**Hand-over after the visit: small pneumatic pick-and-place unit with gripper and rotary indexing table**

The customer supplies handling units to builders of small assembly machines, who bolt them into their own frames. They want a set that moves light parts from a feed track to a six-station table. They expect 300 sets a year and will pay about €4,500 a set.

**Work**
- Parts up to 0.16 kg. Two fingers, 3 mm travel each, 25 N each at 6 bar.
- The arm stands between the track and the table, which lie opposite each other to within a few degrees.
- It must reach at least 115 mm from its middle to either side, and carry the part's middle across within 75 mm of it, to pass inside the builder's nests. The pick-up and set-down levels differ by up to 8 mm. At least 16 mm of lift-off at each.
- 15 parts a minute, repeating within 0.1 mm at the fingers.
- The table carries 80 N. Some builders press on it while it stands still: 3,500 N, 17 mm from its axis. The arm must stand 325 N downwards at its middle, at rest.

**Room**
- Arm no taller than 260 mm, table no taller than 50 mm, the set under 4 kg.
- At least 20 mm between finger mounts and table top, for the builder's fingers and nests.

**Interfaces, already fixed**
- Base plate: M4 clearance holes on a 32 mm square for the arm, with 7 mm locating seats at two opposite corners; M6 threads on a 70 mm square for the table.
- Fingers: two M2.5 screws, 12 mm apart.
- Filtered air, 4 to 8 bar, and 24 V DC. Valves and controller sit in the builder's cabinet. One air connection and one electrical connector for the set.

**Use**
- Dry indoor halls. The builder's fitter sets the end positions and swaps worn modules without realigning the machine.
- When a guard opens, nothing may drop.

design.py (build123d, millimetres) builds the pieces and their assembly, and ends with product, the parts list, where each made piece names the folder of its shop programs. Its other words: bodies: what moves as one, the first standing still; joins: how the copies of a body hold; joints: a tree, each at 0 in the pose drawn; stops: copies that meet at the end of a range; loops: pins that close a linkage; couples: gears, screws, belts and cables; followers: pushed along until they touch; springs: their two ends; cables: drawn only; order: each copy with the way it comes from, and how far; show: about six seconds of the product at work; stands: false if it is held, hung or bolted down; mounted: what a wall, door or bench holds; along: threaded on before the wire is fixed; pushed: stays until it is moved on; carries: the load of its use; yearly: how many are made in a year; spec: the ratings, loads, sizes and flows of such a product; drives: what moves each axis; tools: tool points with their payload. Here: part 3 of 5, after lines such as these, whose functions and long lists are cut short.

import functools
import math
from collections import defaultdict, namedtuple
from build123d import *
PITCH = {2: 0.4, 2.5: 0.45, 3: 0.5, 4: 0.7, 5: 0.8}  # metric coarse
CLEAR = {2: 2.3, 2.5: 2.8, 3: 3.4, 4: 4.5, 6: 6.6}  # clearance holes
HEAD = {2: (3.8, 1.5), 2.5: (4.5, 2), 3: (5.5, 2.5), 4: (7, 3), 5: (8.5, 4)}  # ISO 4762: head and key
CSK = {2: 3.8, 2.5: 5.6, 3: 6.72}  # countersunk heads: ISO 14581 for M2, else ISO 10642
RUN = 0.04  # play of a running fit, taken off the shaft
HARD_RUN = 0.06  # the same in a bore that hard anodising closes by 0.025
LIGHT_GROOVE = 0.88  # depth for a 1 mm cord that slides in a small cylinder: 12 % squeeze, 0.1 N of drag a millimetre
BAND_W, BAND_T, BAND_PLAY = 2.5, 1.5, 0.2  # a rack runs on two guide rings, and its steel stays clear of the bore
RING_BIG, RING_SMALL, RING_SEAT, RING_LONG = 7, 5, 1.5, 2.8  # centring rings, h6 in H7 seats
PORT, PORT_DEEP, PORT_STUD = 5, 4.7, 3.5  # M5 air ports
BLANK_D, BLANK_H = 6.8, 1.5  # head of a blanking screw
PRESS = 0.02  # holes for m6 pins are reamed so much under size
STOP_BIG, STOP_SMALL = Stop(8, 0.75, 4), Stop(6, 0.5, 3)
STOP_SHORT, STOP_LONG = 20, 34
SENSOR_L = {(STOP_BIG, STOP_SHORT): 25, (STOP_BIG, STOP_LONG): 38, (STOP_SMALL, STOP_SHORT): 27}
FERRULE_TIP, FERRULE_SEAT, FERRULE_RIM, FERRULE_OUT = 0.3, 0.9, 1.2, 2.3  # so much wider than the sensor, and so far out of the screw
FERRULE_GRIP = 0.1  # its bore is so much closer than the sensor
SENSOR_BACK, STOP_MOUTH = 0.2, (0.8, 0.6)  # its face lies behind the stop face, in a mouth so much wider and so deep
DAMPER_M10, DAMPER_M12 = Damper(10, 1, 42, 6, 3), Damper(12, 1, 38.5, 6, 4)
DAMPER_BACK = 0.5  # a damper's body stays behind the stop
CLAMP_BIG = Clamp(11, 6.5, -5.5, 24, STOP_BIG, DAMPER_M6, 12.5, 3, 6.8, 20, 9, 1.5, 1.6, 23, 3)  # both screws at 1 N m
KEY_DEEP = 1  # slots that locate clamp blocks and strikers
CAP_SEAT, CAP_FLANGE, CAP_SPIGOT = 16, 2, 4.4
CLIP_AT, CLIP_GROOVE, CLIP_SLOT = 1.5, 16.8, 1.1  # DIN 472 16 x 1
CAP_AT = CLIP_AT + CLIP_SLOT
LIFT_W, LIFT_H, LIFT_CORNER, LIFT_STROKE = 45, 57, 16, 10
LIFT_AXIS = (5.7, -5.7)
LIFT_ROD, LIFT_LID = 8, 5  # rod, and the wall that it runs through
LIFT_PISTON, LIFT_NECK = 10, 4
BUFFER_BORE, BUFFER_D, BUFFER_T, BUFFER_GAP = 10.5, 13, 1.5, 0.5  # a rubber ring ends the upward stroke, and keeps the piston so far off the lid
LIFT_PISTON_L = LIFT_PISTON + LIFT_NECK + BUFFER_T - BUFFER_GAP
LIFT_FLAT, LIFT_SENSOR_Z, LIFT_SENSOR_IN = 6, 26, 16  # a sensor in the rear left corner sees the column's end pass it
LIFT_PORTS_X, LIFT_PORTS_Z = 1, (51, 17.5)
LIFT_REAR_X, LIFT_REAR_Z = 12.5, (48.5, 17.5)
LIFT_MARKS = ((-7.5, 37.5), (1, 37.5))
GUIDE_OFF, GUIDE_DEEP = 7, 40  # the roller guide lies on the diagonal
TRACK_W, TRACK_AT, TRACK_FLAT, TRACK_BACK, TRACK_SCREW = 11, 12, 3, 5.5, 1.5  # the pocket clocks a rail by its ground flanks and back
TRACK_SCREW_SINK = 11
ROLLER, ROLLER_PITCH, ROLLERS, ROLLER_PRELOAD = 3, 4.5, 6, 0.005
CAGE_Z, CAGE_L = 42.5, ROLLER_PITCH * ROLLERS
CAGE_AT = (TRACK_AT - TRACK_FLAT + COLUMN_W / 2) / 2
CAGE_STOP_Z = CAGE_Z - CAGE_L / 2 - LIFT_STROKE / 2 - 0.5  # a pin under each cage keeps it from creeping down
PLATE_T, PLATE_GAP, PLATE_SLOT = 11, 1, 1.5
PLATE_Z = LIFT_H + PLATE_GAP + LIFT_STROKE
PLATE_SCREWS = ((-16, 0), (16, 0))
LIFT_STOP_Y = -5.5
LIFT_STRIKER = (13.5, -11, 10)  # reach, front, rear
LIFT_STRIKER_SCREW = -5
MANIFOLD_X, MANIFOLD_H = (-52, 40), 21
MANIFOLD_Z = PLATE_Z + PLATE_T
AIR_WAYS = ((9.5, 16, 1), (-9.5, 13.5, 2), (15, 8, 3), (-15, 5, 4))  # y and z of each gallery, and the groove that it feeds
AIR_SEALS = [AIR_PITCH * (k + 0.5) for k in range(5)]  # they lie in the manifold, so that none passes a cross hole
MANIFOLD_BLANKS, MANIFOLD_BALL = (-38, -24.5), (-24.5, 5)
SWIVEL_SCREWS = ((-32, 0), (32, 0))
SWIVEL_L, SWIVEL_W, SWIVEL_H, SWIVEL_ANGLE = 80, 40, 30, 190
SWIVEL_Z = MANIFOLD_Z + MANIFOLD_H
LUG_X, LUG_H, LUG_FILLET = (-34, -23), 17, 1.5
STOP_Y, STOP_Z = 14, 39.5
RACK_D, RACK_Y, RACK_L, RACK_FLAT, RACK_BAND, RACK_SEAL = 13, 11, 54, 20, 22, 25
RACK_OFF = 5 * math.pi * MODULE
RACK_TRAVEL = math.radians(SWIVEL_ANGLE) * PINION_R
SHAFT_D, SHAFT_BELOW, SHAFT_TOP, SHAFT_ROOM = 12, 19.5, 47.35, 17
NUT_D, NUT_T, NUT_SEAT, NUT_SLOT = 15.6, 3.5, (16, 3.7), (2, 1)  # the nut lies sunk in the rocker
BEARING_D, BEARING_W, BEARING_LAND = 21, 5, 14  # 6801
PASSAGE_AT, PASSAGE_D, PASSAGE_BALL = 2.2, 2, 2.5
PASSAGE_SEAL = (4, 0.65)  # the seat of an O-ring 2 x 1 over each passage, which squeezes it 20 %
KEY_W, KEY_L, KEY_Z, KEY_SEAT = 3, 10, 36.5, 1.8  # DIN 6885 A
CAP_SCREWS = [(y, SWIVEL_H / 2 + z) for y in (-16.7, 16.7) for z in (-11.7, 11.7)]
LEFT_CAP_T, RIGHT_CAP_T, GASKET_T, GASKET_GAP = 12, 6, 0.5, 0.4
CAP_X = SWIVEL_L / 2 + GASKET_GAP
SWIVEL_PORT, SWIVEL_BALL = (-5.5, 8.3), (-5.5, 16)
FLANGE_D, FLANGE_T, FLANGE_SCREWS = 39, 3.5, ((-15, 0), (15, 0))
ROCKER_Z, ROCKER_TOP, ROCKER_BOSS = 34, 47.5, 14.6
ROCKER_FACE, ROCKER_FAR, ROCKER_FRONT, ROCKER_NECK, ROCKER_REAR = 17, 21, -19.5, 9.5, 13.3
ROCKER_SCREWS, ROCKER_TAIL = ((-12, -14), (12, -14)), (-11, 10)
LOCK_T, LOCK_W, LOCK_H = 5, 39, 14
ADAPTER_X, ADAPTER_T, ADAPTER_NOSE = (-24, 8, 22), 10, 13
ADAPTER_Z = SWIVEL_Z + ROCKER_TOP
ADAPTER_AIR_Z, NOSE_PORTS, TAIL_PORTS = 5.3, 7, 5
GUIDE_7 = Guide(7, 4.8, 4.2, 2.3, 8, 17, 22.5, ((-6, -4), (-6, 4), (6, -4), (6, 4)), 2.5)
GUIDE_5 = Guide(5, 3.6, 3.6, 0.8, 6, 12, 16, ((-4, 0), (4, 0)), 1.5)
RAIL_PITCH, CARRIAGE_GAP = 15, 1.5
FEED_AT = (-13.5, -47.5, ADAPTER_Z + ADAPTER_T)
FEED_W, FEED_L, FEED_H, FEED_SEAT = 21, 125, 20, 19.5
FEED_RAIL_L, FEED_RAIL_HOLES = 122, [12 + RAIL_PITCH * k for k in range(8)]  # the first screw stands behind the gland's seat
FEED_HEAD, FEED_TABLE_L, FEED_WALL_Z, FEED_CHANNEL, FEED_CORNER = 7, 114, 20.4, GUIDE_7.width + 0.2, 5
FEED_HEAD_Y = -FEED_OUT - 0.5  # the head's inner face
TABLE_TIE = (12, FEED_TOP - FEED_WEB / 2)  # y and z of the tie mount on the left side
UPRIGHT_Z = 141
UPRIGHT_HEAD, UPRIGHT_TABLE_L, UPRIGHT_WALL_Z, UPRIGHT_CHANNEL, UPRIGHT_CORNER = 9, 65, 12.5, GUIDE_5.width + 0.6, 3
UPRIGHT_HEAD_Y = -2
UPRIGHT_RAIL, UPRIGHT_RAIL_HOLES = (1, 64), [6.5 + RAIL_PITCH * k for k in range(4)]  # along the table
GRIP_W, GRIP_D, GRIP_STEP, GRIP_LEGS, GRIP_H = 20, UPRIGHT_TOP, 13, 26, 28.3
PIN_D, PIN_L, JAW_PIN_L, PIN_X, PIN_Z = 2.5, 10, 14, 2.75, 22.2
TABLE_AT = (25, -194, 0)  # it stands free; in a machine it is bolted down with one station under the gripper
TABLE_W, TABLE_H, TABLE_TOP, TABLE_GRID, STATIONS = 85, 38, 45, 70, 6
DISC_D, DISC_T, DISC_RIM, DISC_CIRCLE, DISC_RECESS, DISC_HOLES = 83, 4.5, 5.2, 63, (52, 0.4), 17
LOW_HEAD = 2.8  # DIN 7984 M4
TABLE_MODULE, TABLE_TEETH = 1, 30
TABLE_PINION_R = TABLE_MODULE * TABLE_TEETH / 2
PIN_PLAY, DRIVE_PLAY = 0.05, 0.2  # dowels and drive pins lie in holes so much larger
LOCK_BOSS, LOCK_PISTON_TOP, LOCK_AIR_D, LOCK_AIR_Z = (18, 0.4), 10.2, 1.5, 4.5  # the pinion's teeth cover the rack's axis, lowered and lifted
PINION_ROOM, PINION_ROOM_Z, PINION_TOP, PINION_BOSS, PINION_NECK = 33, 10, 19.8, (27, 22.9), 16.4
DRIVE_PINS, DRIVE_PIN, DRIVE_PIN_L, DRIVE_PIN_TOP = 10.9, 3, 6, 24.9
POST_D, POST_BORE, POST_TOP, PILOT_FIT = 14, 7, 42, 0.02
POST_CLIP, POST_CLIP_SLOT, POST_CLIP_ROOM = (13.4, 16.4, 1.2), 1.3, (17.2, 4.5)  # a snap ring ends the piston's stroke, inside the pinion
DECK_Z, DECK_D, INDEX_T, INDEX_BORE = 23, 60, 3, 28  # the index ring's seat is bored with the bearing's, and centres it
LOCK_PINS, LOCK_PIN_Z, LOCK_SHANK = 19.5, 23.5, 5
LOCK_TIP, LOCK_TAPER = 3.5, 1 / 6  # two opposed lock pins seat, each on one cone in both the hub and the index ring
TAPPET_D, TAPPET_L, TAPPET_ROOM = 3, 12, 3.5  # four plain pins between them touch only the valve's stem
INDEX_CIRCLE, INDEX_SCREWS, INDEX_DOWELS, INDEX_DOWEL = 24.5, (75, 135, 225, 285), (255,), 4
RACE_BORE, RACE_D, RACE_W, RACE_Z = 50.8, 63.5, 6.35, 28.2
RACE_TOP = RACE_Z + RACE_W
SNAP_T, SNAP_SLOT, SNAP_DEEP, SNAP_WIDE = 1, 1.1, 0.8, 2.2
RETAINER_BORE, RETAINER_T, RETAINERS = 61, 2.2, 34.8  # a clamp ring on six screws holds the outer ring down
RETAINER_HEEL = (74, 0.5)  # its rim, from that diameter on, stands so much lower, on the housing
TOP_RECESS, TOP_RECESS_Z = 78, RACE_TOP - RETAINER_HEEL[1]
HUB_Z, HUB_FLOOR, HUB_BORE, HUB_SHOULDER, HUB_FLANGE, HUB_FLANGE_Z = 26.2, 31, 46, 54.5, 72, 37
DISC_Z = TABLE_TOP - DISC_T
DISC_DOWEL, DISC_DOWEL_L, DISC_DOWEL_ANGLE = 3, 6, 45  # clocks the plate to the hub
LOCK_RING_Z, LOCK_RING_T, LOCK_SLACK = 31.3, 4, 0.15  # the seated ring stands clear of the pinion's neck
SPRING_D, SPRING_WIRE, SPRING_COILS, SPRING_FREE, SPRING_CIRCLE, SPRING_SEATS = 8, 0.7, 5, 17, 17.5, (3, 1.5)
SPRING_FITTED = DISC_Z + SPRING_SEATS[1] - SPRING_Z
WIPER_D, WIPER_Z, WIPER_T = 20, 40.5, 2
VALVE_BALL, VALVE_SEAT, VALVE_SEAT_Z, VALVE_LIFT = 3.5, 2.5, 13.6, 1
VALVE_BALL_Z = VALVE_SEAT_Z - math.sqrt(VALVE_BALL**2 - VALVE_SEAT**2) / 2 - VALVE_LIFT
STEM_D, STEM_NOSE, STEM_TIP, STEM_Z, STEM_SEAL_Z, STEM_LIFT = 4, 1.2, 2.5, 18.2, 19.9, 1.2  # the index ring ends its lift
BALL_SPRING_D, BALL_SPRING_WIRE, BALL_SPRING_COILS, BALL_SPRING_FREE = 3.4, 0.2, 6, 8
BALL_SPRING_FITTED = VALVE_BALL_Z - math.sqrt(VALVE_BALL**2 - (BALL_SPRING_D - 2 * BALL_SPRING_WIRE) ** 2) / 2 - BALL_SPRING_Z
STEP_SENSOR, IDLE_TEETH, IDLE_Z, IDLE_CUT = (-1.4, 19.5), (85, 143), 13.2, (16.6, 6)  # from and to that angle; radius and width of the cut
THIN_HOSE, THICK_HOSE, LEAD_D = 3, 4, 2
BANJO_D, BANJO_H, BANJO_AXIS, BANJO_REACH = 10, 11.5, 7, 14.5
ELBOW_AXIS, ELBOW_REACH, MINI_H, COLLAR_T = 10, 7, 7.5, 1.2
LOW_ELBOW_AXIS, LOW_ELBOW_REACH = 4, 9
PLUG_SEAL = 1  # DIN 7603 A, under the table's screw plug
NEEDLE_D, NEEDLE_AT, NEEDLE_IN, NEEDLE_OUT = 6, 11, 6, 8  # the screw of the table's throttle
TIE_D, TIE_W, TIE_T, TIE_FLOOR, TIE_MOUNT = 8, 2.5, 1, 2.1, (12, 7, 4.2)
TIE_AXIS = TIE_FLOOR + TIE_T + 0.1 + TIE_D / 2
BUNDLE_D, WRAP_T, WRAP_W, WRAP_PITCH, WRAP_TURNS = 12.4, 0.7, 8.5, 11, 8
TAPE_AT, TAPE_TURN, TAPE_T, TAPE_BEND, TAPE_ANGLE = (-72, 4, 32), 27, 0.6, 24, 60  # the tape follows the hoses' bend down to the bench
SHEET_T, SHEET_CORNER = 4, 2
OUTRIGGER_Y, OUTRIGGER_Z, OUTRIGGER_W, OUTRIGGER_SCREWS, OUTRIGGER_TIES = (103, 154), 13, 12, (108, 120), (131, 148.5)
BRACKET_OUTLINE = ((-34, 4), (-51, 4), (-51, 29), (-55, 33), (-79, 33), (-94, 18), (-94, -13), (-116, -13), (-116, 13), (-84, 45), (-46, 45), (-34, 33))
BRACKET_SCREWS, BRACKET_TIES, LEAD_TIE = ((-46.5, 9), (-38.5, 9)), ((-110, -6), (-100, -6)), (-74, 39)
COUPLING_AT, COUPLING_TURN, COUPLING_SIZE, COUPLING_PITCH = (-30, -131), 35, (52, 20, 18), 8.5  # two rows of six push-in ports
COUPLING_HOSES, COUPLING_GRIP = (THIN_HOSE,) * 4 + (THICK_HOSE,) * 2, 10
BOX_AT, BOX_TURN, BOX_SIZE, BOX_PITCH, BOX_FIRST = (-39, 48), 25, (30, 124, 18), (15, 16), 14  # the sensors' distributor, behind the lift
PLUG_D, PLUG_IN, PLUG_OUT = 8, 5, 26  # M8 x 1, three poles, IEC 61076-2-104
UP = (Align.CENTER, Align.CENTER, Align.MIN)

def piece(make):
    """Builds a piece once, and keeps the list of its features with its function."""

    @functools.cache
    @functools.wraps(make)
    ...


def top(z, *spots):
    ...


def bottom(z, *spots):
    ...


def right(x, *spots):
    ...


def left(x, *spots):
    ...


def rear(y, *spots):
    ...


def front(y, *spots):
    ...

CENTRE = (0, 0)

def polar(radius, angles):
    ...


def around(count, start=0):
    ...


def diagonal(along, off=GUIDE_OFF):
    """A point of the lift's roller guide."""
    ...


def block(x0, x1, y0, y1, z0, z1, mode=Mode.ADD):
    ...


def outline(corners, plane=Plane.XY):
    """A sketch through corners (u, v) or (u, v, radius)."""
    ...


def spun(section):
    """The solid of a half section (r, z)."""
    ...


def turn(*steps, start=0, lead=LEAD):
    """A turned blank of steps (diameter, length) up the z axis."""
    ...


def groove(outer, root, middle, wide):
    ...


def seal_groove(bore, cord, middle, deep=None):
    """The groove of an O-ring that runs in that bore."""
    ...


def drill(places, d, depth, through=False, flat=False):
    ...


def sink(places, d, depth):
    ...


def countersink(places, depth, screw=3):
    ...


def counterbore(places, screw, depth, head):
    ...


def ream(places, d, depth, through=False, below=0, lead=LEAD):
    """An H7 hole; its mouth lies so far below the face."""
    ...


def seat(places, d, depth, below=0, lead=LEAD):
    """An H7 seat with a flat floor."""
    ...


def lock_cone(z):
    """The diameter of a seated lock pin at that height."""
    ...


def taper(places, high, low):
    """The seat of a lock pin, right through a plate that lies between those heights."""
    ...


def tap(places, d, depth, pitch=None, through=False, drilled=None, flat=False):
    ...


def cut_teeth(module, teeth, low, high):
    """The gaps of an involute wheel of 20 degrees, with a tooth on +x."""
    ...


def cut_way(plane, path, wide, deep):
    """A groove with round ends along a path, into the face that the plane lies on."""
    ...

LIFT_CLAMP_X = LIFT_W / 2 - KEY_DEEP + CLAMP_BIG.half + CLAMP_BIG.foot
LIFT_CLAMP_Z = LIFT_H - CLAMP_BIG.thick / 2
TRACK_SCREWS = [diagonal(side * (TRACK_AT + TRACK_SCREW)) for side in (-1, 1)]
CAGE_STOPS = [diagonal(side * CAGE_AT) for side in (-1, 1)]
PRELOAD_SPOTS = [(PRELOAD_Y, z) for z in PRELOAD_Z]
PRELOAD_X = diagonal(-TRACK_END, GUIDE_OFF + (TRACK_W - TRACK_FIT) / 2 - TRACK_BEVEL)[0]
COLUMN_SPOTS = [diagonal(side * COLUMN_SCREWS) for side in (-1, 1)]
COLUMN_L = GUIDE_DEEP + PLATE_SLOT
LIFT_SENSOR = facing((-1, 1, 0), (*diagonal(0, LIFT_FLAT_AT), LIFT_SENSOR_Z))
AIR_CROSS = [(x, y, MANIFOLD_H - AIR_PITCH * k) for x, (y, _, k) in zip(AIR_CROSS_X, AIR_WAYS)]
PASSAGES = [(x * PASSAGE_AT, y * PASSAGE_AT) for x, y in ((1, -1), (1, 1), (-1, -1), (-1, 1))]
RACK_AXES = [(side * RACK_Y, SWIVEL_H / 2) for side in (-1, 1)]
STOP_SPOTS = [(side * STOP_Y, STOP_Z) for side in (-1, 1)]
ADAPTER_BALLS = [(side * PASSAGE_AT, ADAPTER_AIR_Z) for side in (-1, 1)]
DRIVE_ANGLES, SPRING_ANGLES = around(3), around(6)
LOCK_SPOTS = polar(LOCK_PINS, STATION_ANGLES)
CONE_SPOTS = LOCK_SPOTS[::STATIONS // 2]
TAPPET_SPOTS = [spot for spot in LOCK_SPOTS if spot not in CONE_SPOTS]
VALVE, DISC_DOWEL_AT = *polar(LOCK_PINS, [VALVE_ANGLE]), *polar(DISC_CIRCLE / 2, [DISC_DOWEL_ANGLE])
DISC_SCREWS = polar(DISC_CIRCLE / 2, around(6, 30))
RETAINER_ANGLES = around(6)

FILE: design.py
@piece
def make_table_pinion():
    boss, boss_top = PINION_BOSS
    with BuildPart() as pinion:
        turn((2 * (TABLE_PINION_R + TABLE_MODULE), PINION_TOP - LOCK_PISTON_TOP), (boss, boss_top - PINION_TOP), (PINION_NECK, LOCK_RING_Z - LOCK_SLACK - boss_top), start=LOCK_PISTON_TOP, lead=0.2)
        seat(bottom(LOCK_PISTON_TOP, CENTRE), *POST_CLIP_ROOM, lead=0)
        ream(bottom(LOCK_PISTON_TOP, CENTRE), POST_D, LOCK_RING_Z - LOCK_SLACK - LOCK_PISTON_TOP, through=True, below=POST_CLIP_ROOM[1])
        ream(top(boss_top, *polar(DRIVE_PINS, DRIVE_ANGLES)), DRIVE_PIN - PRESS, boss_top - DRIVE_PIN_TOP + DRIVE_PIN_L + 0.3, lead=0.15)
        cut_teeth(TABLE_MODULE, TABLE_TEETH, LOCK_PISTON_TOP, PINION_TOP)
        with BuildSketch(Plane.XY.offset(IDLE_Z)):
            SlotArc(Edge.make_three_point_arc(*polar(IDLE_CUT[0], (IDLE_TEETH[0], sum(IDLE_TEETH) / 2, IDLE_TEETH[1]))), IDLE_CUT[1])
        extrude(amount=PINION_TOP - IDLE_Z, mode=Mode.SUBTRACT)
    return pinion.part


@piece
def make_index_ring():
    with BuildPart() as ring:
        turn((DECK_D - PILOT_FIT, INDEX_T))
        seat(top(INDEX_T, CENTRE), INDEX_BORE, INDEX_T)
        taper(top(INDEX_T, *LOCK_SPOTS), DECK_Z + INDEX_T, DECK_Z)
        ream(top(INDEX_T, *polar(INDEX_CIRCLE, INDEX_DOWELS)), INDEX_DOWEL + PIN_PLAY, INDEX_T, through=True)
        countersink(top(INDEX_T, *polar(INDEX_CIRCLE, INDEX_SCREWS)), INDEX_T)
    return ring.part


@piece
def make_bearing_clamp_ring():
    heel, step = RETAINER_HEEL
    with BuildPart() as ring:
        turn((TOP_RECESS - 0.2, RETAINER_T + step), start=-step, lead=0.2)
        seat(bottom(-step, CENTRE), heel, step, lead=0)
        seat(bottom(-step, CENTRE), RETAINER_BORE, RETAINER_T + step, below=step, lead=0.1)
        countersink(top(RETAINER_T, *polar(RETAINERS, RETAINER_ANGLES)), RETAINER_T, 2.5)
    return ring.part


HUB_NOTCH_W = CSK[2.5] + 0.5
HUB_NOTCHES = [[*polar(RETAINERS, [angle]), *polar(HUB_FLANGE / 2 + 2, [angle])] for angle in RETAINER_ANGLES]  # the retaining screws go in through them


@piece
def make_table_hub():
    with BuildPart() as hub:
        turn((RACE_BORE + PRESS, RACE_TOP - HUB_Z), (HUB_SHOULDER, HUB_FLANGE_Z - RACE_TOP), (HUB_FLANGE - RUN, DISC_Z - HUB_FLANGE_Z), start=HUB_Z)
        groove(RACE_BORE, RACE_BORE - 2 * SNAP_DEEP, RACE_Z - SNAP_SLOT / 2, SNAP_SLOT)
        for path in HUB_NOTCHES:
            cut_way(Plane.XY.offset(DISC_Z), path, HUB_NOTCH_W, DISC_Z - HUB_FLANGE_Z + 0.2)
        seat(top(DISC_Z, CENTRE), HUB_BORE, DISC_Z - HUB_FLOOR)
        drill(bottom(HUB_Z, CENTRE), PINION_NECK + 0.4, DISC_Z - HUB_Z, through=True)
        taper(top(HUB_FLOOR, *CONE_SPOTS), HUB_FLOOR, HUB_Z)
        drill(top(HUB_FLOOR, *TAPPET_SPOTS), TAPPET_ROOM, HUB_FLOOR - HUB_Z, through=True)
        ream(bottom(HUB_Z, *polar(DRIVE_PINS, around(STATIONS))), DRIVE_PIN + DRIVE_PLAY, HUB_FLOOR - HUB_Z, through=True, lead=0.15)
        tap(top(DISC_Z, *DISC_SCREWS), 4, DISC_Z - HUB_FLANGE_Z, through=True)
        ream(top(DISC_Z, DISC_DOWEL_AT), DISC_DOWEL - PRESS, DISC_Z - HUB_FLANGE_Z, through=True)
    return hub.part


@piece
def make_lock_ring():
    with BuildPart() as ring:
        turn((HUB_BORE - 0.2, LOCK_RING_T))
        drill(top(LOCK_RING_T, CENTRE), POST_D + 0.2, LOCK_RING_T, through=True)
        ream(top(LOCK_RING_T, *CONE_SPOTS), LOCK_SHANK, LOCK_RING_T, through=True)
        ream(top(LOCK_RING_T, *TAPPET_SPOTS), TAPPET_D - PRESS, LOCK_RING_T, through=True)
        sink(top(LOCK_RING_T, *polar(SPRING_CIRCLE, SPRING_ANGLES)), SPRING_D + 0.3, SPRING_SEATS[0])
    return ring.part


@piece
def make_lock_pin():
    with BuildPart() as pin:
        turn((LOCK_TIP, LOCK_RING_Z - LOCK_PIN_Z, lock_cone(LOCK_RING_Z)), (LOCK_SHANK + PRESS, LOCK_RING_T))
    return pin.part


@piece
def make_valve_stem():
    nose, shoulder = VALVE_BALL_Z + VALVE_BALL / 2, DECK_Z - STEM_LIFT
    with BuildPart() as stem:
        turn((STEM_NOSE, STEM_Z - nose), (STEM_D - HARD_RUN, shoulder - STEM_Z), (STEM_TIP, LOCK_PIN_Z - shoulder), start=nose, lead=0.1)
        seal_groove(STEM_D, 1, STEM_SEAL_Z, LIGHT_GROOVE)
    return stem.part


@piece
def make_table_plate():
    """z = 0 lies on the hub."""
    under = DISC_T - DISC_RIM
    with BuildPart() as plate:
        turn((DISC_D, DISC_RIM), start=under, lead=0.6)
        seat(bottom(under, CENTRE), HUB_FLANGE, -under, lead=0.2)
        seat(top(DISC_T, CENTRE), *DISC_RECESS, lead=0)
        ream(top(DISC_T, CENTRE), WIPER_D, DISC_T, through=True, below=DISC_RECESS[1])
        counterbore(top(DISC_T, *DISC_SCREWS), 4, DISC_T, LOW_HEAD + 0.1)
        tap(top(DISC_T, *polar(DISC_CIRCLE / 2, around(6)[1:]), *polar(DISC_HOLES, (90, 270))), 4, DISC_T, through=True)
        sink(bottom(0, *polar(SPRING_CIRCLE, SPRING_ANGLES)), SPRING_D + 0.3, SPRING_SEATS[1])
        ream(bottom(0, DISC_DOWEL_AT), DISC_DOWEL + PIN_PLAY, 2.6)
    return plate.part


def coil_spring(d, wire, fitted):
    with BuildPart() as spring:
        Cylinder(d / 2, fitted, align=UP)
        Cylinder(d / 2 - wire, fitted, align=UP, mode=Mode.SUBTRACT)
    return spring.part


@piece
def make_lock_spring():
    return coil_spring(SPRING_D, SPRING_WIRE, SPRING_FITTED)


@piece
def make_valve_spring():
    return coil_spring(BALL_SPRING_D, BALL_SPRING_WIRE, BALL_SPRING_FITTED)


# ================================================================ anchors of the swing loop
OUTRIGGER_OUTLINE = [(OUTRIGGER_Y[end], side * OUTRIGGER_W / 2) for end, side in ((0, -1), (0, 1), (1, 1), (1, -1))]


def tie_plate(corners, mounts, ties):
    with BuildPart() as plate:
        extrude(outline([(*corner, SHEET_CORNER) for corner in corners]), SHEET_T, dir=(0, 0, 1))
        drill(top(SHEET_T, *mounts), CLEAR[3], SHEET_T, through=True)
        tap(top(SHEET_T, *ties), 3, SHEET_T, through=True)
    return plate.part


@piece
def make_loop_outrigger():
    return tie_plate(OUTRIGGER_OUTLINE, [(y, 0) for y in OUTRIGGER_SCREWS], [(y, 0) for y in OUTRIGGER_TIES])


@piece
def make_loop_bracket():
    return tie_plate(BRACKET_OUTLINE, BRACKET_SCREWS, [*BRACKET_TIES, LEAD_TIE])


# ================================================================ bought pieces
def socket(z, key, deep):
    with BuildSketch(Plane.XY.offset(z)) as hexagon:
        RegularPolygon(key / 2, 6, major_radius=False)
    extrude(hexagon.sketch, -deep, mode=Mode.SUBTRACT)


def hexagon(across, low, high):
    with BuildSketch(Plane.XY.offset(low)) as flats:
        RegularPolygon(across / 2, 6, major_radius=False)
    extrude(flats.sketch, high - low)


def barrel(d, low, high, mode=Mode.ADD):
    with Locations((0, 0, low)):
        Cylinder(d / 2, high - low, align=UP, mode=mode)


def ring_section(hose, play):
    """The half section of a release ring's sleeve and bead, below the mouth of its fitting."""
    sleeve, bead = (hose + 0.8 + play) / 2, (hose + 1.6 + play) / 2
    return [(sleeve, 0), (sleeve, -1.2), (bead, -1.2), (bead, -2 - play)]


def ring_room(place, hose):
    with Locations(place):
        add(spun([(0, 0), *ring_section(hose, 0.1), (0, -2.1)]), mode=Mode.SUBTRACT)


def leg(d, z, start, end, mode=Mode.ADD):
    with Locations(Location((start, 0, z), (0, 90, 0))):
        Cylinder(d / 2, end - start, align=UP, mode=mode)


@functools.cache
def make_cap_screw(d, long, high=None):
    (head, key), high = HEAD[d], high or d
    with BuildPart() as screw:
        add(spun([(0, -long), (0.38 * d, -long), (d / 2, 0.12 * d - long), (d / 2, 0), (head / 2, 0), (head / 2, high - 0.1 * d), (head / 2 - 0.1 * d, high), (0, high)]))
        socket(high, key, 0.55 * high)
    return screw.part


@functools.cache
def make_countersunk_screw(d, long):
    with BuildPart() as screw:
        add(spun([(0, -long), (0.4 * d, -long), (d / 2, 0.1 * d - long), (d / 2, (d - CSK[d]) / 2), (CSK[d] / 2, 0), (0, 0)]))
        socket(0, max(1.3, d - 1), 0.43 * d)
    return screw.part


@functools.cache
def make_ferrule(d):
    """z = 0 is the end of the stop screw."""
    tip, rim = ((wide - FERRULE_SEAT) / -2 for wide in (FERRULE_TIP, FERRULE_RIM))
    section = ((-FERRULE_GRIP, tip), (FERRULE_TIP, tip), (FERRULE_RIM, rim), (FERRULE_RIM, -FERRULE_OUT), (-FERRULE_GRIP, -FERRULE_OUT))
    with BuildPart() as ferrule:
        add(spun([((d + more) / 2, z) for more, z in section]))
        block(0, d, -0.25, 0.25, -FERRULE_OUT, tip, Mode.SUBTRACT)
    return ferrule.part


@functools.cache
def make_rail_screw():
    with BuildPart() as screw:
        turn((2, 5), (3, 0.6), start=-5, lead=0.15)
        for long, wide in ((1.9, 0.35), (0.35, 1.9)):
            block(-long / 2, long / 2, -wide / 2, wide / 2, 0.1, 0.6, Mode.SUBTRACT)
    return screw.part


@functools.cache
def make_set_screw(d, long):
    with BuildPart() as screw:
        add(spun([(0, -long), (0.38 * d, -long), (d / 2, 0.12 * d - long), (d / 2, 0), (0, 0)]))
        socket(0, d / 2, 0.39 * long)
    return screw.part


@functools.cache
def make_blanking_screw():
    with BuildPart() as screw:
        turn((PORT, PORT_STUD), (BLANK_D, BLANK_H), start=-PORT_STUD)
        socket(BLANK_H, 2.5, 2)
    return screw.part


@functools.cache
def make_screw_plug():
    with BuildPart() as plug:
        turn((10, 6.5 + PLUG_SEAL), (15, 6 - PLUG_SEAL), (17, 5), start=-6.5, lead=0.5)
        socket(11, 5, 5)
    return plug.part


@functools.cache
def make_dowel(d, long):
    with BuildPart() as pin:
        turn((d + 0.006, long), lead=0.1 * d)  # m6
    return pin.part


@functools.cache
def make_ball(d):
    with BuildPart() as ball:
        Sphere(d / 2)
    return ball.part


@functools.cache
def make_o_ring(bore, cord):
    with BuildPart() as ring:
        Torus((bore + cord) / 2, cord / 2)
    return ring.part


@functools.cache
def make_sleeve(bore, d, long, gap=0):
    """A washer, a bearing's ring, a collar or, with a gap, a snap ring."""
    with BuildPart() as ring:
        barrel(d, 0, long)
        barrel(bore, 0, long, Mode.SUBTRACT)
        if gap:
            block(0, d, -gap / 2, gap / 2, 0, long, Mode.SUBTRACT)
    return ring.part


def make_guide_ring(bore):
    """Split on +x, the side of the teeth, which carries no load."""
    return Pos(0, 0, 0.05 - BAND_W / 2) * make_sleeve(bore - 2 * BAND_T, bore - RUN, BAND_W - 0.1, 1)


@functools.cache
def make_circlip():
    outer, lug, wide, eye, gap = CLIP_GROOVE / 2, 3.8, 2, 1.7, 4.2
    reach, across = outer - lug + eye, gap / 2 + eye
    with BuildPart() as ring:
        with BuildSketch():
            Circle(outer)
            with Locations((0, -0.2 * wide)):
                Circle(outer - 0.8 * wide, mode=Mode.SUBTRACT)
            with Locations(*[(side * across, -math.sqrt(reach**2 - across**2)) for side in (-1, 1)]):
                Circle(eye)
                Circle(eye / 2, mode=Mode.SUBTRACT)
            Rectangle(gap, 2 * outer, align=(Align.CENTER, Align.MAX), mode=Mode.SUBTRACT)
        extrude(amount=1)
    return ring.part

@functools.cache
def make_key():
    with BuildPart() as key:
        with BuildSketch():
            SlotOverall(KEY_L, KEY_W)
        extrude(amount=KEY_W)
    return key.part


@functools.cache
def make_nut(d, across, high, collar=0):
    with BuildPart() as nut:
        hexagon(across, 0, high)
        if collar:
            barrel(collar, 0, 1.5)
        barrel(d, 0, high, Mode.SUBTRACT)
    return nut.part


RACE_BALL, RACE_BALLS = 3.18, 33


@functools.cache
def make_race_ring(outer):
    pitch = (RACE_BORE + RACE_D) / 2
    with BuildPart() as ring:
        with BuildSketch(Plane.XZ):
            low, high = (pitch + 0.6 * RACE_BALL, RACE_D) if outer else (RACE_BORE, pitch - 0.6 * RACE_BALL)
            with Locations(((low + high) / 4, RACE_W / 2)):
                Rectangle((high - low) / 2, RACE_W)
            chamfer(vertices(), 0.25)
            with Locations((pitch / 2, RACE_W / 2)):
                Circle(RACE_BALL * 0.52, mode=Mode.SUBTRACT)
        revolve(axis=Axis.Z)
    return ring.part


@functools.cache
def make_race_balls():
    pitch = (RACE_BORE + RACE_D) / 2
    with BuildPart() as balls:
        with BuildSketch(Plane.XZ):
            with Locations((pitch / 2, RACE_W / 2 + RACE_BALL * 0.2)):
                Rectangle(RACE_BALL * 0.35, RACE_BALL * 0.8)
        revolve(axis=Axis.Z)
        with Locations((0, 0, RACE_W / 2)):
            with PolarLocations(pitch / 2, RACE_BALLS):
                Sphere(RACE_BALL / 2)
    return balls.part


@functools.cache
def make_roller_cage():
    with BuildPart() as cage:
        Box(0.5, 6, CAGE_L)
        for k in range(ROLLERS):
            with Locations(Pos(0, 0, ROLLER_PITCH * (k - (ROLLERS - 1) / 2)) * Rot(0, 0, 45 + 90 * k) * Rot(0, 90, 0)):
                Cylinder(ROLLER / 2, ROLLER - 0.2)
    return cage.part


def rail_section(guide, play):
    w, n, h = guide.rail_w / 2 + play, guide.rail_w / 2 - 0.4 + play, guide.rail_h
    half = [(w, 0), (w, 0.3 * h), (n, 0.4 * h), (n, 0.46 * h), (w, 0.56 * h), (w, h + play)]
    return outline(half + [(-x, z) for x, z in reversed(half)], Plane.XZ)


def profile_rail(guide, start, end, holes):
    with BuildPart() as rail:
        extrude(rail_section(guide, 0).moved(Pos(0, end, 0)), end - start, dir=(0, -1, 0))
        sink(top(guide.rail_h, *[(0, y) for y in holes]), guide.sink_d, guide.sink)
        drill(top(guide.rail_h, *[(0, y) for y in holes]), 2.4, guide.rail_h, through=True)
    return rail.part


@functools.cache
def make_feed_rail():
    return profile_rail(GUIDE_7, 0, FEED_RAIL_L, FEED_RAIL_HOLES)


@functools.cache
def make_upright_rail():
    return profile_rail(GUIDE_5, *UPRIGHT_RAIL, UPRIGHT_RAIL_HOLES)


@functools.cache
def make_carriage(guide):
    w, long = guide.width / 2, guide.long / 2
    with BuildPart() as runner:
        block(-w, w, -0.62 * long, 0.62 * long, CARRIAGE_GAP, guide.height)
        block(0.2 - w, w - 0.2, -long, long, CARRIAGE_GAP, guide.height - 0.3)  # end caps and seals
        extrude(rail_section(guide, 0.04), long, both=True, mode=Mode.SUBTRACT)
        sink(top(guide.height, *guide.holes), 2, guide.deep)
        sink(top(guide.height, *guide.holes), 2 - PITCH[2], guide.deep + 0.5)
    return runner.part


@functools.cache
def make_damper_body(damper):
    """Its front face lies on z = 0."""
    with BuildPart() as body:
        turn((damper.d - 0.6, 0.35 * damper.long), (damper.d, 0.65 * damper.long), start=-damper.long, lead=0.1 * damper.d)
        barrel(damper.rod + 0.06, -2 * damper.stroke - 2, 0, Mode.SUBTRACT)
        block(-damper.d, damper.d, -0.4, 0.4, -damper.long, 1 - damper.long, Mode.SUBTRACT)
    return body.part


@functools.cache
def make_damper_rod(damper):
    with BuildPart() as rod:
        barrel(damper.rod, -damper.stroke - 2, damper.stroke + DAMPER_BACK)
    return rod.part


@functools.cache
def make_sensor(d, long):
    """Its sensing face lies on z = 0."""
    with BuildPart() as sensor:
        barrel(d, -long, 0)
    return sensor.part


@functools.cache
def make_locked_sensor(long, inside):
    """M5, with its lock nut on z = 0."""
    with BuildPart() as sensor:
        turn((5, long), start=-inside)
        hexagon(7, 0, 2.5)
    return sensor.part


@functools.cache
def make_throttle(hose):
    """A banjo with a needle; the hose goes in from +x."""
    with BuildPart() as throttle:
        turn((PORT, PORT_STUD), (BANJO_D, BANJO_H), (6, 4), (4, 3), start=-PORT_STUD, lead=0.5)
        hexagon(7, BANJO_H, BANJO_H + 4)
        leg(hose + 3.6, BANJO_AXIS, 0, BANJO_REACH - 3)
        leg(hose + 2.4, BANJO_AXIS, 0, BANJO_REACH)
        block(-2, 2, -0.35, 0.35, BANJO_H + 6, BANJO_H + 7, Mode.SUBTRACT)
        barrel(2, -PORT_STUD, BANJO_AXIS + 1, Mode.SUBTRACT)
        leg(2, BANJO_AXIS, 0, BANJO_REACH, Mode.SUBTRACT)
        leg(hose + 0.1, BANJO_AXIS, 5, BANJO_REACH, Mode.SUBTRACT)
        ring_room(*right(BANJO_REACH, (0, BANJO_AXIS)), hose)
    return throttle.part


@functools.cache
def make_elbow_stud():
    with BuildPart() as stud:
        turn((PORT, PORT_STUD), start=-PORT_STUD)
        hexagon(8, 0, 4)
        barrel(2, -PORT_STUD, 4, Mode.SUBTRACT)
    return stud.part


@functools.cache
def make_elbow_body():
    with BuildPart() as body:
        barrel(6.5, 4, ELBOW_AXIS)
        with Locations((0, 0, ELBOW_AXIS)):
            Sphere(3.5)
        leg(6.8, ELBOW_AXIS, 0, ELBOW_REACH)
        barrel(2, 4, ELBOW_AXIS + 1, Mode.SUBTRACT)
        leg(THIN_HOSE + 0.1, ELBOW_AXIS, 0, ELBOW_REACH, Mode.SUBTRACT)
        ring_room(*right(ELBOW_REACH, (0, ELBOW_AXIS)), THIN_HOSE)
    return body.part


@functools.cache
def make_straight_fitting(stud, hose):
    with BuildPart() as fitting:
        turn((stud, min(stud - 0.5, PORT_STUD)), (hose + 2.6, MINI_H), start=-min(stud - 0.5, PORT_STUD))
        hexagon(stud + 2.5, 0, 2.5)
        barrel(stud / 2, -PORT_STUD, MINI_H, Mode.SUBTRACT)
        barrel(hose + 0.1, 1.5, MINI_H, Mode.SUBTRACT)
        ring_room(*top(MINI_H, CENTRE), hose)
    return fitting.part


@functools.cache
def make_low_elbow():
    """A banjo for an M3 port; the hose goes in from +x."""
    high = LOW_ELBOW_AXIS + 2.7
    with BuildPart() as elbow:
        turn((3, 2.5), (5, high), start=-2.5)
        hexagon(4.2, high, high + 1.5)
        leg(THIN_HOSE + 2.2, LOW_ELBOW_AXIS, 1, LOW_ELBOW_REACH)
        barrel(1.5, -2.5, LOW_ELBOW_AXIS + 0.8, Mode.SUBTRACT)
        leg(1.5, LOW_ELBOW_AXIS, 0, LOW_ELBOW_REACH, Mode.SUBTRACT)
        leg(THIN_HOSE + 0.1, LOW_ELBOW_AXIS, 2.5, LOW_ELBOW_REACH, Mode.SUBTRACT)
        ring_room(*right(LOW_ELBOW_REACH, (0, LOW_ELBOW_AXIS)), THIN_HOSE)
    return elbow.part


@functools.cache
def make_tie_mount():
    """The bundle runs along y."""
    long, wide, high = TIE_MOUNT
    with BuildPart() as mount:
        block(-long / 2, long / 2, -wide / 2, wide / 2, 0, high)
        block(-wide / 2, wide / 2, -wide / 2, wide / 2, TIE_FLOOR, high, Mode.SUBTRACT)
        block(-long / 2, long / 2, -TIE_W / 2 - 0.1, TIE_W / 2 + 0.1, TIE_FLOOR, TIE_FLOOR + TIE_T + 0.1, Mode.SUBTRACT)
        countersink(top(TIE_FLOOR, CENTRE), TIE_FLOOR)
    return mount.part


@functools.cache
def make_cable_tie():
    long, _, high = TIE_MOUNT
    low = TIE_AXIS - TIE_D / 2
    with BuildPart() as tie:
        with BuildSketch(Plane.XZ):
            for more, mode in ((TIE_T, Mode.ADD), (0, Mode.SUBTRACT)):
                with Locations((0, (low + high) / 2)):
                    SlotCenterToCenter(long, high - low + 2 * more, mode=mode)
                with Locations((0, TIE_AXIS)):
                    Circle(TIE_D / 2 + more, mode=mode)
        extrude(amount=TIE_W / 2, both=True)
        block(-2, 2, -2.2, 2.2, TIE_AXIS + TIE_D / 2, TIE_AXIS + TIE_D / 2 + 3)  # its head
    return tie.part


@functools.cache
def make_release_ring(hose):
    bore, rim = (hose + 0.1) / 2, (hose + 3.4) / 2
    with BuildPart() as ring:
        add(spun([(bore, COLLAR_T), (rim, COLLAR_T), (rim, 0), *ring_section(hose, 0), (bore, -2)]))
    return ring.part


@functools.cache
def make_table_throttle():
    with BuildPart() as throttle:
        turn((4.95, 14), (10, 8), (10, 3), (9, NEEDLE_AT - 3), start=-22, lead=0.5)  # its nose seals in the 5 mm way
        barrel(1.5, -22, -14, Mode.SUBTRACT)
        leg(1.5, -15, -3, 3, Mode.SUBTRACT)
        hexagon(13, 3, NEEDLE_AT - 2)
        barrel(NEEDLE_D, NEEDLE_AT - NEEDLE_IN - 2, NEEDLE_AT, Mode.SUBTRACT)
    return throttle.part


@functools.cache
def make_throttle_needle():
    end = NEEDLE_AT + NEEDLE_OUT
    with BuildPart() as needle:
        turn((NEEDLE_D, NEEDLE_IN + NEEDLE_OUT), start=NEEDLE_AT - NEEDLE_IN, lead=0.5)
        groove(NEEDLE_D, NEEDLE_D - 0.8, end - 3, 0.8)
        socket(end, 2.5, 2)
    return needle.part


@functools.cache
def make_tape():
    with BuildPart() as tape:
        with BuildSketch():
            Circle(BUNDLE_D / 2 + TAPE_T)
            Circle(BUNDLE_D / 2, mode=Mode.SUBTRACT)
        revolve(axis=Axis((0, TAPE_BEND, 0), (-1, 0, 0)), revolution_arc=TAPE_ANGLE)
    return tape.part


@functools.cache
def make_spiral_wrap():
    with BuildPart() as wrap:
        with BuildSketch(Plane.XZ) as band:
            with Locations(((BUNDLE_D + WRAP_T) / 2, WRAP_W / 2)):
                Rectangle(WRAP_T, WRAP_W)
        sweep(band.sketch, Helix(WRAP_PITCH, WRAP_PITCH * WRAP_TURNS - WRAP_W, BUNDLE_D / 2, mode=Mode.PRIVATE), is_frenet=True)
    return wrap.part


COUPLING_PORTS = [rear(0, *[(COUPLING_PITCH * (k - 2.5), (COUPLING_SIZE[2] + row * COUPLING_PITCH) / 2) for k in range(6)]) for row in (-1, 1)]
BOX_SOCKETS = top(BOX_SIZE[2], *[(side * BOX_PITCH[0] / 2, BOX_FIRST + k * BOX_PITCH[1]) for k in range(6) for side in (-1, 1)])


@functools.cache
def make_supply_coupling():
    """The hoses go in at y = 0; the cabinet's half is screwed on from above, over a key pin."""
    wide, deep, high = COUPLING_SIZE
    with BuildPart() as coupling:
        block(-wide / 2, wide / 2, -deep, 0, 0, high)
        for row, y in zip(COUPLING_PORTS, (-15.5, -4.5)):
            for place, hose in zip(row, COUPLING_HOSES):
                with Locations(place):
                    barrel(hose + 3.4, 0, COLLAR_T)
                    barrel(hose + 0.1, -COUPLING_GRIP, COLLAR_T, Mode.SUBTRACT)
                sink(top(high, (place.position.X, y)), 5, 1)
        sink(top(high, (-2 * COUPLING_PITCH, -deep / 2), (2 * COUPLING_PITCH, -deep / 2)), 3, 6)
        sink(top(high, (-COUPLING_PITCH, -deep / 2)), 2, 4)
    return coupling.part


@functools.cache
def make_sensor_distributor():
    wide, long, high = BOX_SIZE
    with BuildPart() as box:
        block(-wide / 2, wide / 2, 0, long, 0, high)
        fillet(box.edges().filter_by(Axis.Z), 4)
        sink(BOX_SOCKETS, PLUG_D, PLUG_IN + 2)
        drill(top(high, (0, 5), (0, BOX_FIRST + 4.5 * BOX_PITCH[1])), CLEAR[4], high, through=True)
        with Locations((0, long - 12, high)):  # the keyed M16 connector for the cabinet's cable
            barrel(16, 0, 12)
            barrel(13, 4, 12, Mode.SUBTRACT)
            block(-1, 1, 5.5, 7, 4, 12)
    return box.part


@functools.cache
def make_sensor_plug():
    with BuildPart() as plug:
        turn((PLUG_D, PLUG_IN), (9.6, 7), (8.6, 12), (6, PLUG_OUT - 19, 4), start=-PLUG_IN)
    return plug.part


# ================================================================ assembly
places, bodies, joins, mouths = defaultdict(list), defaultdict(list, base=[]), [], {}
X, Y, Z, HERE = Vector(1, 0, 0), Vector(0, 1, 0), Vector(0, 0, 1), Location()


def axis_of(place):
    return Plane(place).z_dir


def listed(vector):
    return [round(v, 4) + 0 for v in Vector(vector)]


def within(frame, spots, deep=0):
    """Those places of a module, so far below their face."""
    return [frame * spot * Pos(0, 0, -deep) for spot in spots]


# Screws, set screws, nuts, glands and the threads of rods and pistons get medium thread lock; stop screws, dampers and their sensors are clamped instead.
def put(body, name, *spots, way=1, travel=30, pressed_in=None):
    """A step of the assembly: new copies of a piece on a body. They come in along their own z (way 1 or -1), or from that side."""
    new = [f"{name}-{len(places[name]) + k}" for k in range(1, len(spots) + 1)]
    places[name] += spots
    bodies[body] += new
    joins.extend([copy, pressed_in, "press"] for copy in new if pressed_in)
    return {"put": new, "from": listed(way if isinstance(way, Vector) else axis_of(spots[0]) * way), "travel": travel}


def together(*steps):
    """The parts of one bought unit go in at once."""
    return {**steps[0], "put": [copy for step in steps for copy in step["put"]]}


def aside(name, steps, way, travel):
    """A group that is built on the bench, and then brought in from that side."""
    return [{"group": name, "steps": steps}, {"put": ["@" + name], "from": listed(way), "travel": travel}]


def screws(body, size, spots):
    return put(body, "Screw " + size, *spots, travel=int(size.split("x")[1]) + 12)


def rings(body, d, spots):
    return put(body, f"Centring ring {d}", *within(HERE, spots, RING_LONG / 2), travel=10)


def plugs(body, host, spots, d=2):
    return put(body, f"Ball plug {d}", *within(HERE, spots, d / 2 + 0.1), travel=10, pressed_in=host)


def collar(body, kind, name, hose, place):
    """The release ring of a push-in fitting; the hose of that name leaves here."""
    mouths[name] = (body, place * Pos(0, 0, COLLAR_T), hose)
    return put(body, kind + " ring", place)


def throttle(body, name, hose, place, angle):
    place *= Rot(0, 0, angle)
    return together(put(body, f"Throttle {hose}", place), collar(body, f"Throttle {hose}", name, hose, place * right(BANJO_REACH, (0, BANJO_AXIS))[0]))


def elbow(body, name, place, angle):
    turned = place * Rot(0, 0, angle)
    step = together(put(body, "Elbow stud", place), put(body, "Elbow body", turned), collar(body, "Elbow", name, THIN_HOSE, turned * right(ELBOW_REACH, (0, ELBOW_AXIS))[0]))
    joins.append([*step["put"][1::-1], "snap"])
    return step


def straight(body, name, stud, hose, place):
    return together(put(body, f"Fitting M{stud}", place), collar(body, f"Fitting M{stud}", name, hose, place * Pos(0, 0, MINI_H)))


def low_elbow(body, name, place, angle):
    place *= Rot(0, 0, angle)
    return together(put(body, "Fitting M3", place), collar(body, "Fitting M3", name, THIN_HOSE, place * right(LOW_ELBOW_REACH, (0, LOW_ELBOW_AXIS))[0]))


def stop(body, name, screw, cap, size, long, place):
    """A stop screw with its face at that place, its sensor, and the ferrule and knurled cap that clamp the sensor."""
    face, tail, sensor = place * Pos(0, 0, -SENSOR_BACK), place * Pos(0, 0, -long), SENSOR_L[size, long]
    mouths[name] = (body, face * bottom(-sensor, CENTRE)[0], LEAD_D)
    steps = [put(body, screw, place, way=-1, travel=long + 5), put(body, f"Ferrule {size.sensor}", tail, way=-1, travel=10),
             put(body, f"Sensor {size.sensor}x{sensor}", face, way=-1, travel=long + 5), put(body, cap, tail, way=-1, travel=15)]
    joins.append([*steps[2]["put"], *steps[1]["put"], "clamp"])
    return steps


def rack_piston(body, name, place, bore, bands, seals, travel):
    """It goes in with its first seal only, is pushed through for the second, and drawn back: no seal crosses the pinion's window."""
    way, ring = math.copysign(1, seals[0]), f"O-ring {bore - 2 * 1.5:g}x1.5"
    dressed = [put(body, name, place), *[put(body, f"Guide ring {bore}", place * Pos(0, 0, z), way=end, travel=15) for z, end in zip(bands, (way, -way))],
               put(body, ring, place * Pos(0, 0, seals[0]), way=way, travel=10)]
    return [*aside(body, dressed, axis_of(place) * way, travel), put(body, ring, place * Pos(0, 0, seals[1]), way=-way, travel=25)]


def tie_mount(body, place):
    mount, screw = put(body, "Tie mount", place), put(body, "Countersunk screw M3x8", place * Pos(0, 0, TIE_FLOOR))
    tie = put(body, "Cable tie", place)["put"]
    joins.append([*tie, *mount["put"], "tie"])
    return [mount, screw, {"put": tie, "in_place": "tied"}]


damper_joints, damper_followers = [], []


def damper(body, name, size, stop_face, striker, pushed_in=False):
    """A damper whose rod reaches the stop's plane when it is fully in."""
    place, gone = stop_face * Pos(0, 0, -DAMPER_BACK), size.stroke * pushed_in
    step = together(put(body, f"Damper M{size.d}", place, way=-1, travel=size.long), put(name, f"Damper rod M{size.d}", place * Pos(0, 0, -gone)))
    damper_joints.append({"name": name, "type": "slide", "on": body, "moves": name, "at": listed(place.position), "axis": listed(axis_of(place)), "range": [gone - size.stroke, gone]})
    damper_followers.append({"joint": name, "between": [step["put"][1], striker], "toward": 1})
    return step


def clamp(body, name, c, place, held, mount, lock):
    """A clamp block takes its stop screw and damper while it is slack; then both screws draw its slit shut, and one of them mounts it."""
    heads, bare = within(place, rear(c.half, (c.mount_at, 0), (c.screw_at, 0)), c.sink), put(body, name, place)
    return [*aside(bare["put"][0].lower(), [bare, *held], Plane(place).y_dir, 30), screws(body, mount, heads[:1]), screws(body, lock, heads[1:])]


def lying(frame, origin, x, z):
    return frame * Plane(origin, x, z).location


# ---------------------------------------------------------------- the modules' frames
PLATE, MANIFOLD, SWIVEL, ADAPTER = (Pos(0, 0, z) for z in (PLATE_Z, MANIFOLD_Z, SWIVEL_Z, ADAPTER_Z))
LIFT_BORE, LIFT_GUIDE = Pos(*LIFT_AXIS), Pos(*diagonal(0)) * Rot(0, 0, 45)
FEED = Pos(*FEED_AT)
FEED_TABLE = FEED * Pos(0, FEED_HEAD_Y)
UPRIGHT = Pos(FEED_AT[0], FEED_AT[1] + FEED_HEAD_Y - FEED_HEAD, UPRIGHT_Z) * Rot(90, 0, 0)
UPRIGHT_TABLE = UPRIGHT * Pos(0, UPRIGHT_HEAD_Y)
GRIPPER = Pos((UPRIGHT_TABLE * Pos(0, -UPRIGHT_HEAD, GRIP_D / 2)).position)
TABLE = Pos(*TABLE_AT)
COVER = TABLE * Pos(0, -TABLE_W / 2)
HALF_TURN = Rot(0, 0, 180)
OUTRIGGER, BRACKET = lying(FEED, (-FEED_W / 2, 0, OUTRIGGER_Z), Y, -X), MANIFOLD * Pos(0, 0, -SHEET_T)
TIES = {  # the bundle runs along each one's y
    "feed": within(FEED_TABLE, left(-FEED_W / 2, TABLE_TIE)),
    "arm": [OUTRIGGER * Pos(y, 0, SHEET_T) * Rot(0, 0, -90) for y in OUTRIGGER_TIES],
    "lift": [BRACKET * Pos(*spot, SHEET_T) * Rot(0, 0, -90) for spot in BRACKET_TIES],
}
LAST_TIE = BRACKET * Pos(*LEAD_TIE, SHEET_T)
CAGES = ("front cage", "rear cage")


def cylinder_cap(name, kind, mouth, *fitted):
    """The cap, with what is fitted in it, and its circlip, in the bore with that mouth."""
    inward = mouth * Rot(180, 0, 0)
    cap = [put("base", kind, inward * Pos(0, 0, CAP_AT)), put("base", "O-ring 11x1.5", inward * Pos(0, 0, CAP_AT + CAP_FLANGE + CAP_SPIGOT / 2)), *fitted]
    return [*aside(name, cap, axis_of(mouth), 15), put("base", "Circlip 16", inward * Pos(0, 0, CAP_AT - 1), way=-1, travel=25)]


def lift_steps():
    w, lid = LIFT_W / 2, LIFT_H - LIFT_LID
    piston = LIFT_BORE * Pos(0, 0, lid - BUFFER_GAP - LIFT_PISTON_L)
    sides = [LIFT_GUIDE, LIFT_GUIDE * HALF_TURN]
    return [
        put("base", "Lift body", HERE),
        put("base", "O-ring 8x1.5", LIFT_BORE * Pos(0, 0, LIFT_H - LIFT_LID / 2)),
        *aside("lift piston", [put("lift", "Lift piston", piston), put("lift", "O-ring 11x1.5", piston * Pos(0, 0, LIFT_PISTON / 2)),
                               put("lift", "Lift buffer", LIFT_BORE * Pos(0, 0, lid - BUFFER_T)), put("lift", "Lift rod", piston * Pos(0, 0, LIFT_PISTON_L))], -Z, 75),
        *cylinder_cap("lift cap", "Cylinder cap", *bottom(0, LIFT_AXIS)),
        put("base", "Pin 2.5x10", *top(CAGE_STOP_Z - PIN_L, *CAGE_STOPS), way=-1, pressed_in="Lift body-1"),
        put("base", "Track rail", *[side * Pos(-TRACK_AT, 0, LIFT_H - GUIDE_DEEP) for side in sides], travel=45),
        put("lift", "Lift column", LIFT_GUIDE * Pos(0, 0, PLATE_Z + PLATE_SLOT - COLUMN_L), travel=45),
        *[put(body, "Roller cage", side * Pos(-CAGE_AT, 0, CAGE_Z), travel=45) for body, side in zip(CAGES, sides)],
        put("base", "Set screw M3x4", *left(PRELOAD_X - 4, *PRELOAD_SPOTS), travel=10),
        screws("base", "M3x10", bottom(TRACK_SCREW_SINK, *TRACK_SCREWS)),  # only now, when the preload has seated the rails
        put("base", "Set screw M3x4", *front(0.2 - w, *LIFT_MARKS), travel=10),
        put("base", "Blanking screw M5", *front(2.5 - w, *[(LIFT_PORTS_X, z) for z in LIFT_PORTS_Z]), travel=10),
        put("lift", "Lift plate", PLATE),
        screws("lift", "M3x10", within(PLATE, top(PLATE_T, *COLUMN_SPOTS), 4.5)),
        screws("lift", "M4x12", within(PLATE, top(PLATE_T, LIFT_AXIS), 5)),
    ]


def lift_stop_steps():
    face, c = Pos(LIFT_CLAMP_X, LIFT_STOP_Y, LIFT_H + PLATE_GAP), CLAMP_BIG
    striker = PLATE * Pos(LIFT_W / 2 - KEY_DEEP, 0)
    mouths["lift is up"] = ("base", LIFT_SENSOR[0] * Pos(0, 0, SENSOR_L[STOP_BIG, STOP_SHORT] - LIFT_SENSOR_IN), LEAD_D)
    held = [*stop("base", "lift is down", "Lift stop screw", "Knurled cap M8", STOP_BIG, STOP_LONG, face), damper("base", "lift damper", c.damper, face * Pos(0, c.damper_at), "Lift striker-1")]
    return [
        put("lift", "Lift striker", striker, way=X),
        screws("lift", "M4x16", within(striker, right(LIFT_STRIKER[0], (LIFT_STRIKER_SCREW, PLATE_T / 2)), 4)),
        *clamp("base", "Big clamp block", c, lying(HERE, (LIFT_CLAMP_X, LIFT_STOP_Y, LIFT_CLAMP_Z), Y, -Z), held, "M3x16", "M3x10"),
        put("base", "Lift sensor", *LIFT_SENSOR),
        *[throttle("base", name, THICK_HOSE, *rear(LIFT_W / 2, (LIFT_REAR_X, z)), angle) for name, z, angle in zip(("lower", "raise"), LIFT_REAR_Z, (45, -100))],
    ]


def manifold_steps():
    w, host = SWIVEL_W / 2, "Manifold-1"
    return [
        rings("lift", RING_BIG, within(MANIFOLD, top(0, *PLATE_SCREWS))),
        put("lift", "Manifold", MANIFOLD),
        *[put("lift", "O-ring 12x1", SWIVEL * Pos(0, 0, -deep), travel=25) for deep in reversed(AIR_SEALS)],
        screws("lift", "M4x20", within(MANIFOLD, top(MANIFOLD_H, *PLATE_SCREWS), 9)),
        plugs("lift", host, within(MANIFOLD, front(-w, MANIFOLD_BALL, *[(x, z) for x, y, z in AIR_CROSS if y < 0]))),
        plugs("lift", host, within(MANIFOLD, rear(w, *[(x, z) for x, y, z in AIR_CROSS if y > 0]))),
        put("lift", "Blanking screw M5", *within(MANIFOLD, front(-w, *[(x, AIR_WAYS[1][1]) for x in MANIFOLD_BLANKS]), BLANK_H), travel=10),
        *[elbow("lift", f"way {k}", MANIFOLD * left(MANIFOLD_X[0], (y, z))[0], angle) for (y, z, k), angle in zip(AIR_WAYS, (-155, 155, 180, 180))],
        put("lift", "Loop bracket", BRACKET, way=-1, travel=15),
        screws("lift", "M3x10", within(BRACKET, bottom(0, *BRACKET_SCREWS))),
        *[step for place in (*TIES["lift"], LAST_TIE) for step in tie_mount("lift", place)],
        rings("lift", RING_BIG, within(SWIVEL, top(0, *SWIVEL_SCREWS))),
    ]


def bearing(z, way):
    place = SWIVEL * Pos(0, 0, z)
    return together(put("lift", "Bearing outer ring", place, way=way, travel=30), put("arm", "Bearing inner ring", place))


def swivel_steps():
    w, racks = SWIVEL_W / 2, []
    for side, body in ((-1, "front rack"), (1, "rear rack")):
        rack = lying(SWIVEL, (side * RACK_OFF, side * RACK_Y, SWIVEL_H / 2), -side * Y, X)
        racks += rack_piston(body, "Swivel rack piston", rack, RACK_D, *[(-side * z, side * z) for z in (RACK_BAND, RACK_SEAL)], 85)
    ends = (-RACK_OFF - RACK_L / 2, RACK_OFF - RACK_TRAVEL - RACK_L / 2)  # of each rack, when the rocker lands
    lock = SWIVEL * left(LUG_X[0] - 0.3, (0, STOP_Z))[0]
    return [
        *aside("swivel", [
            put("lift", "Swivel housing", SWIVEL),
            *racks,
            *aside("pinion shaft", [put("arm", "Pinion shaft", SWIVEL), plugs("arm", "Pinion shaft-1", within(SWIVEL, bottom(-SHAFT_BELOW, *PASSAGES)), d=PASSAGE_BALL)], Z, 55),
            bearing(0, -1),
            bearing(SWIVEL_H - BEARING_W, 1),
            put("arm", "Key", *within(SWIVEL, front(KEY_SEAT - SHAFT_D / 2, (0, KEY_Z)))),
            put("lift", "Bearing flange", SWIVEL * Pos(0, 0, SWIVEL_H)),
            put("lift", "Countersunk screw M3x8", *within(SWIVEL, top(SWIVEL_H + FLANGE_T, *FLANGE_SCREWS))),
            *[put("lift", "Cap gasket", SWIVEL * Plane.YZ.offset(side * (CAP_X - GASKET_GAP / 2) - GASKET_T / 2).location, way=side) for side in (-1, 1)],
            put("lift", "Left cap", SWIVEL * Pos(-CAP_X, 0), way=-X),
            screws("lift", "M2.5x14", within(SWIVEL, left(-CAP_X - LEFT_CAP_T, *CAP_SCREWS), 2.7)),
            put("lift", "Right cap", SWIVEL * Pos(CAP_X, 0), way=X),
            screws("lift", "M2.5x8", within(SWIVEL, right(CAP_X + RIGHT_CAP_T, *CAP_SCREWS), 2.7)),
            plugs("lift", "Left cap-1", within(SWIVEL * Pos(-CAP_X, 0), front(-w, SWIVEL_BALL))),
            put("arm", "Rocker", SWIVEL),
            put("arm", "Shaft nut", SWIVEL * Pos(0, 0, ROCKER_TOP - NUT_SEAT[1])),
            damper("lift", "front swivel damper", DAMPER_M10, SWIVEL * right(ends[0], RACK_AXES[0])[0], "Swivel rack piston-1", pushed_in=True),
            damper("lift", "rear swivel damper", DAMPER_M10, SWIVEL * right(ends[1], RACK_AXES[1])[0], "Swivel rack piston-2"),
            put("lift", "Sealing nut M10x1", *within(SWIVEL, left(-CAP_X - LEFT_CAP_T, *RACK_AXES))),
            put("lift", "Locking plate", lock),
            screws("lift", "M4x10", [lock * Pos(0, 0, LOCK_T)]),
            *stop("lift", "swivel is home", "Swivel stop screw", "Swivel knurled cap", STOP_BIG, STOP_LONG, SWIVEL * right(-ROCKER_FACE, STOP_SPOTS[0])[0]),
            *stop("lift", "swivel is round", "Swivel stop screw", "Swivel knurled cap", STOP_BIG, STOP_LONG, SWIVEL * right(-ROCKER_FAR, STOP_SPOTS[1])[0]),
        ], Z, 30),
        screws("lift", "M4x20", within(MANIFOLD, bottom(0, *SWIVEL_SCREWS), 9)),
        throttle("lift", "swing", THIN_HOSE, SWIVEL * Pos(-CAP_X, 0) * front(-w, SWIVEL_PORT)[0], 160),
        throttle("lift", "swing back", THIN_HOSE, SWIVEL * Pos(-CAP_X, 0) * rear(w, (SWIVEL_PORT[0], SWIVEL_H - SWIVEL_PORT[1]))[0], -160),
    ]


def adapter_steps():
    (x0, _, x2), w, z = ADAPTER_X, SWIVEL_W / 2, ADAPTER_AIR_Z
    return [
        rings("arm", RING_SMALL, within(ADAPTER, top(0, *ROCKER_SCREWS))),
        *aside("adapter", [put("arm", "Adapter plate", ADAPTER), put("arm", "O-ring 2x1", *within(ADAPTER, bottom(0, *PASSAGES), (PASSAGE_SEAL[1] - ROCKER_TOP + SHAFT_TOP) / 2), travel=10)], Z, 30),
        screws("arm", "M3x12", within(ADAPTER, top(ADAPTER_T, *ROCKER_SCREWS, ROCKER_TAIL), 3.2)),
        plugs("arm", "Adapter plate-1", within(ADAPTER, front(-w, *ADAPTER_BALLS))),
        plugs("arm", "Adapter plate-1", within(ADAPTER, rear(w, *ADAPTER_BALLS))),
        *[elbow("arm", name, ADAPTER * right(x2, (y, z))[0], 0) for name, y in (("to up", -NOSE_PORTS), ("to down", NOSE_PORTS))],
        *[elbow("arm", name, ADAPTER * left(x0, (y, z))[0], 0) for name, y in (("to in", -TAIL_PORTS), ("to out", TAIL_PORTS))],
    ]
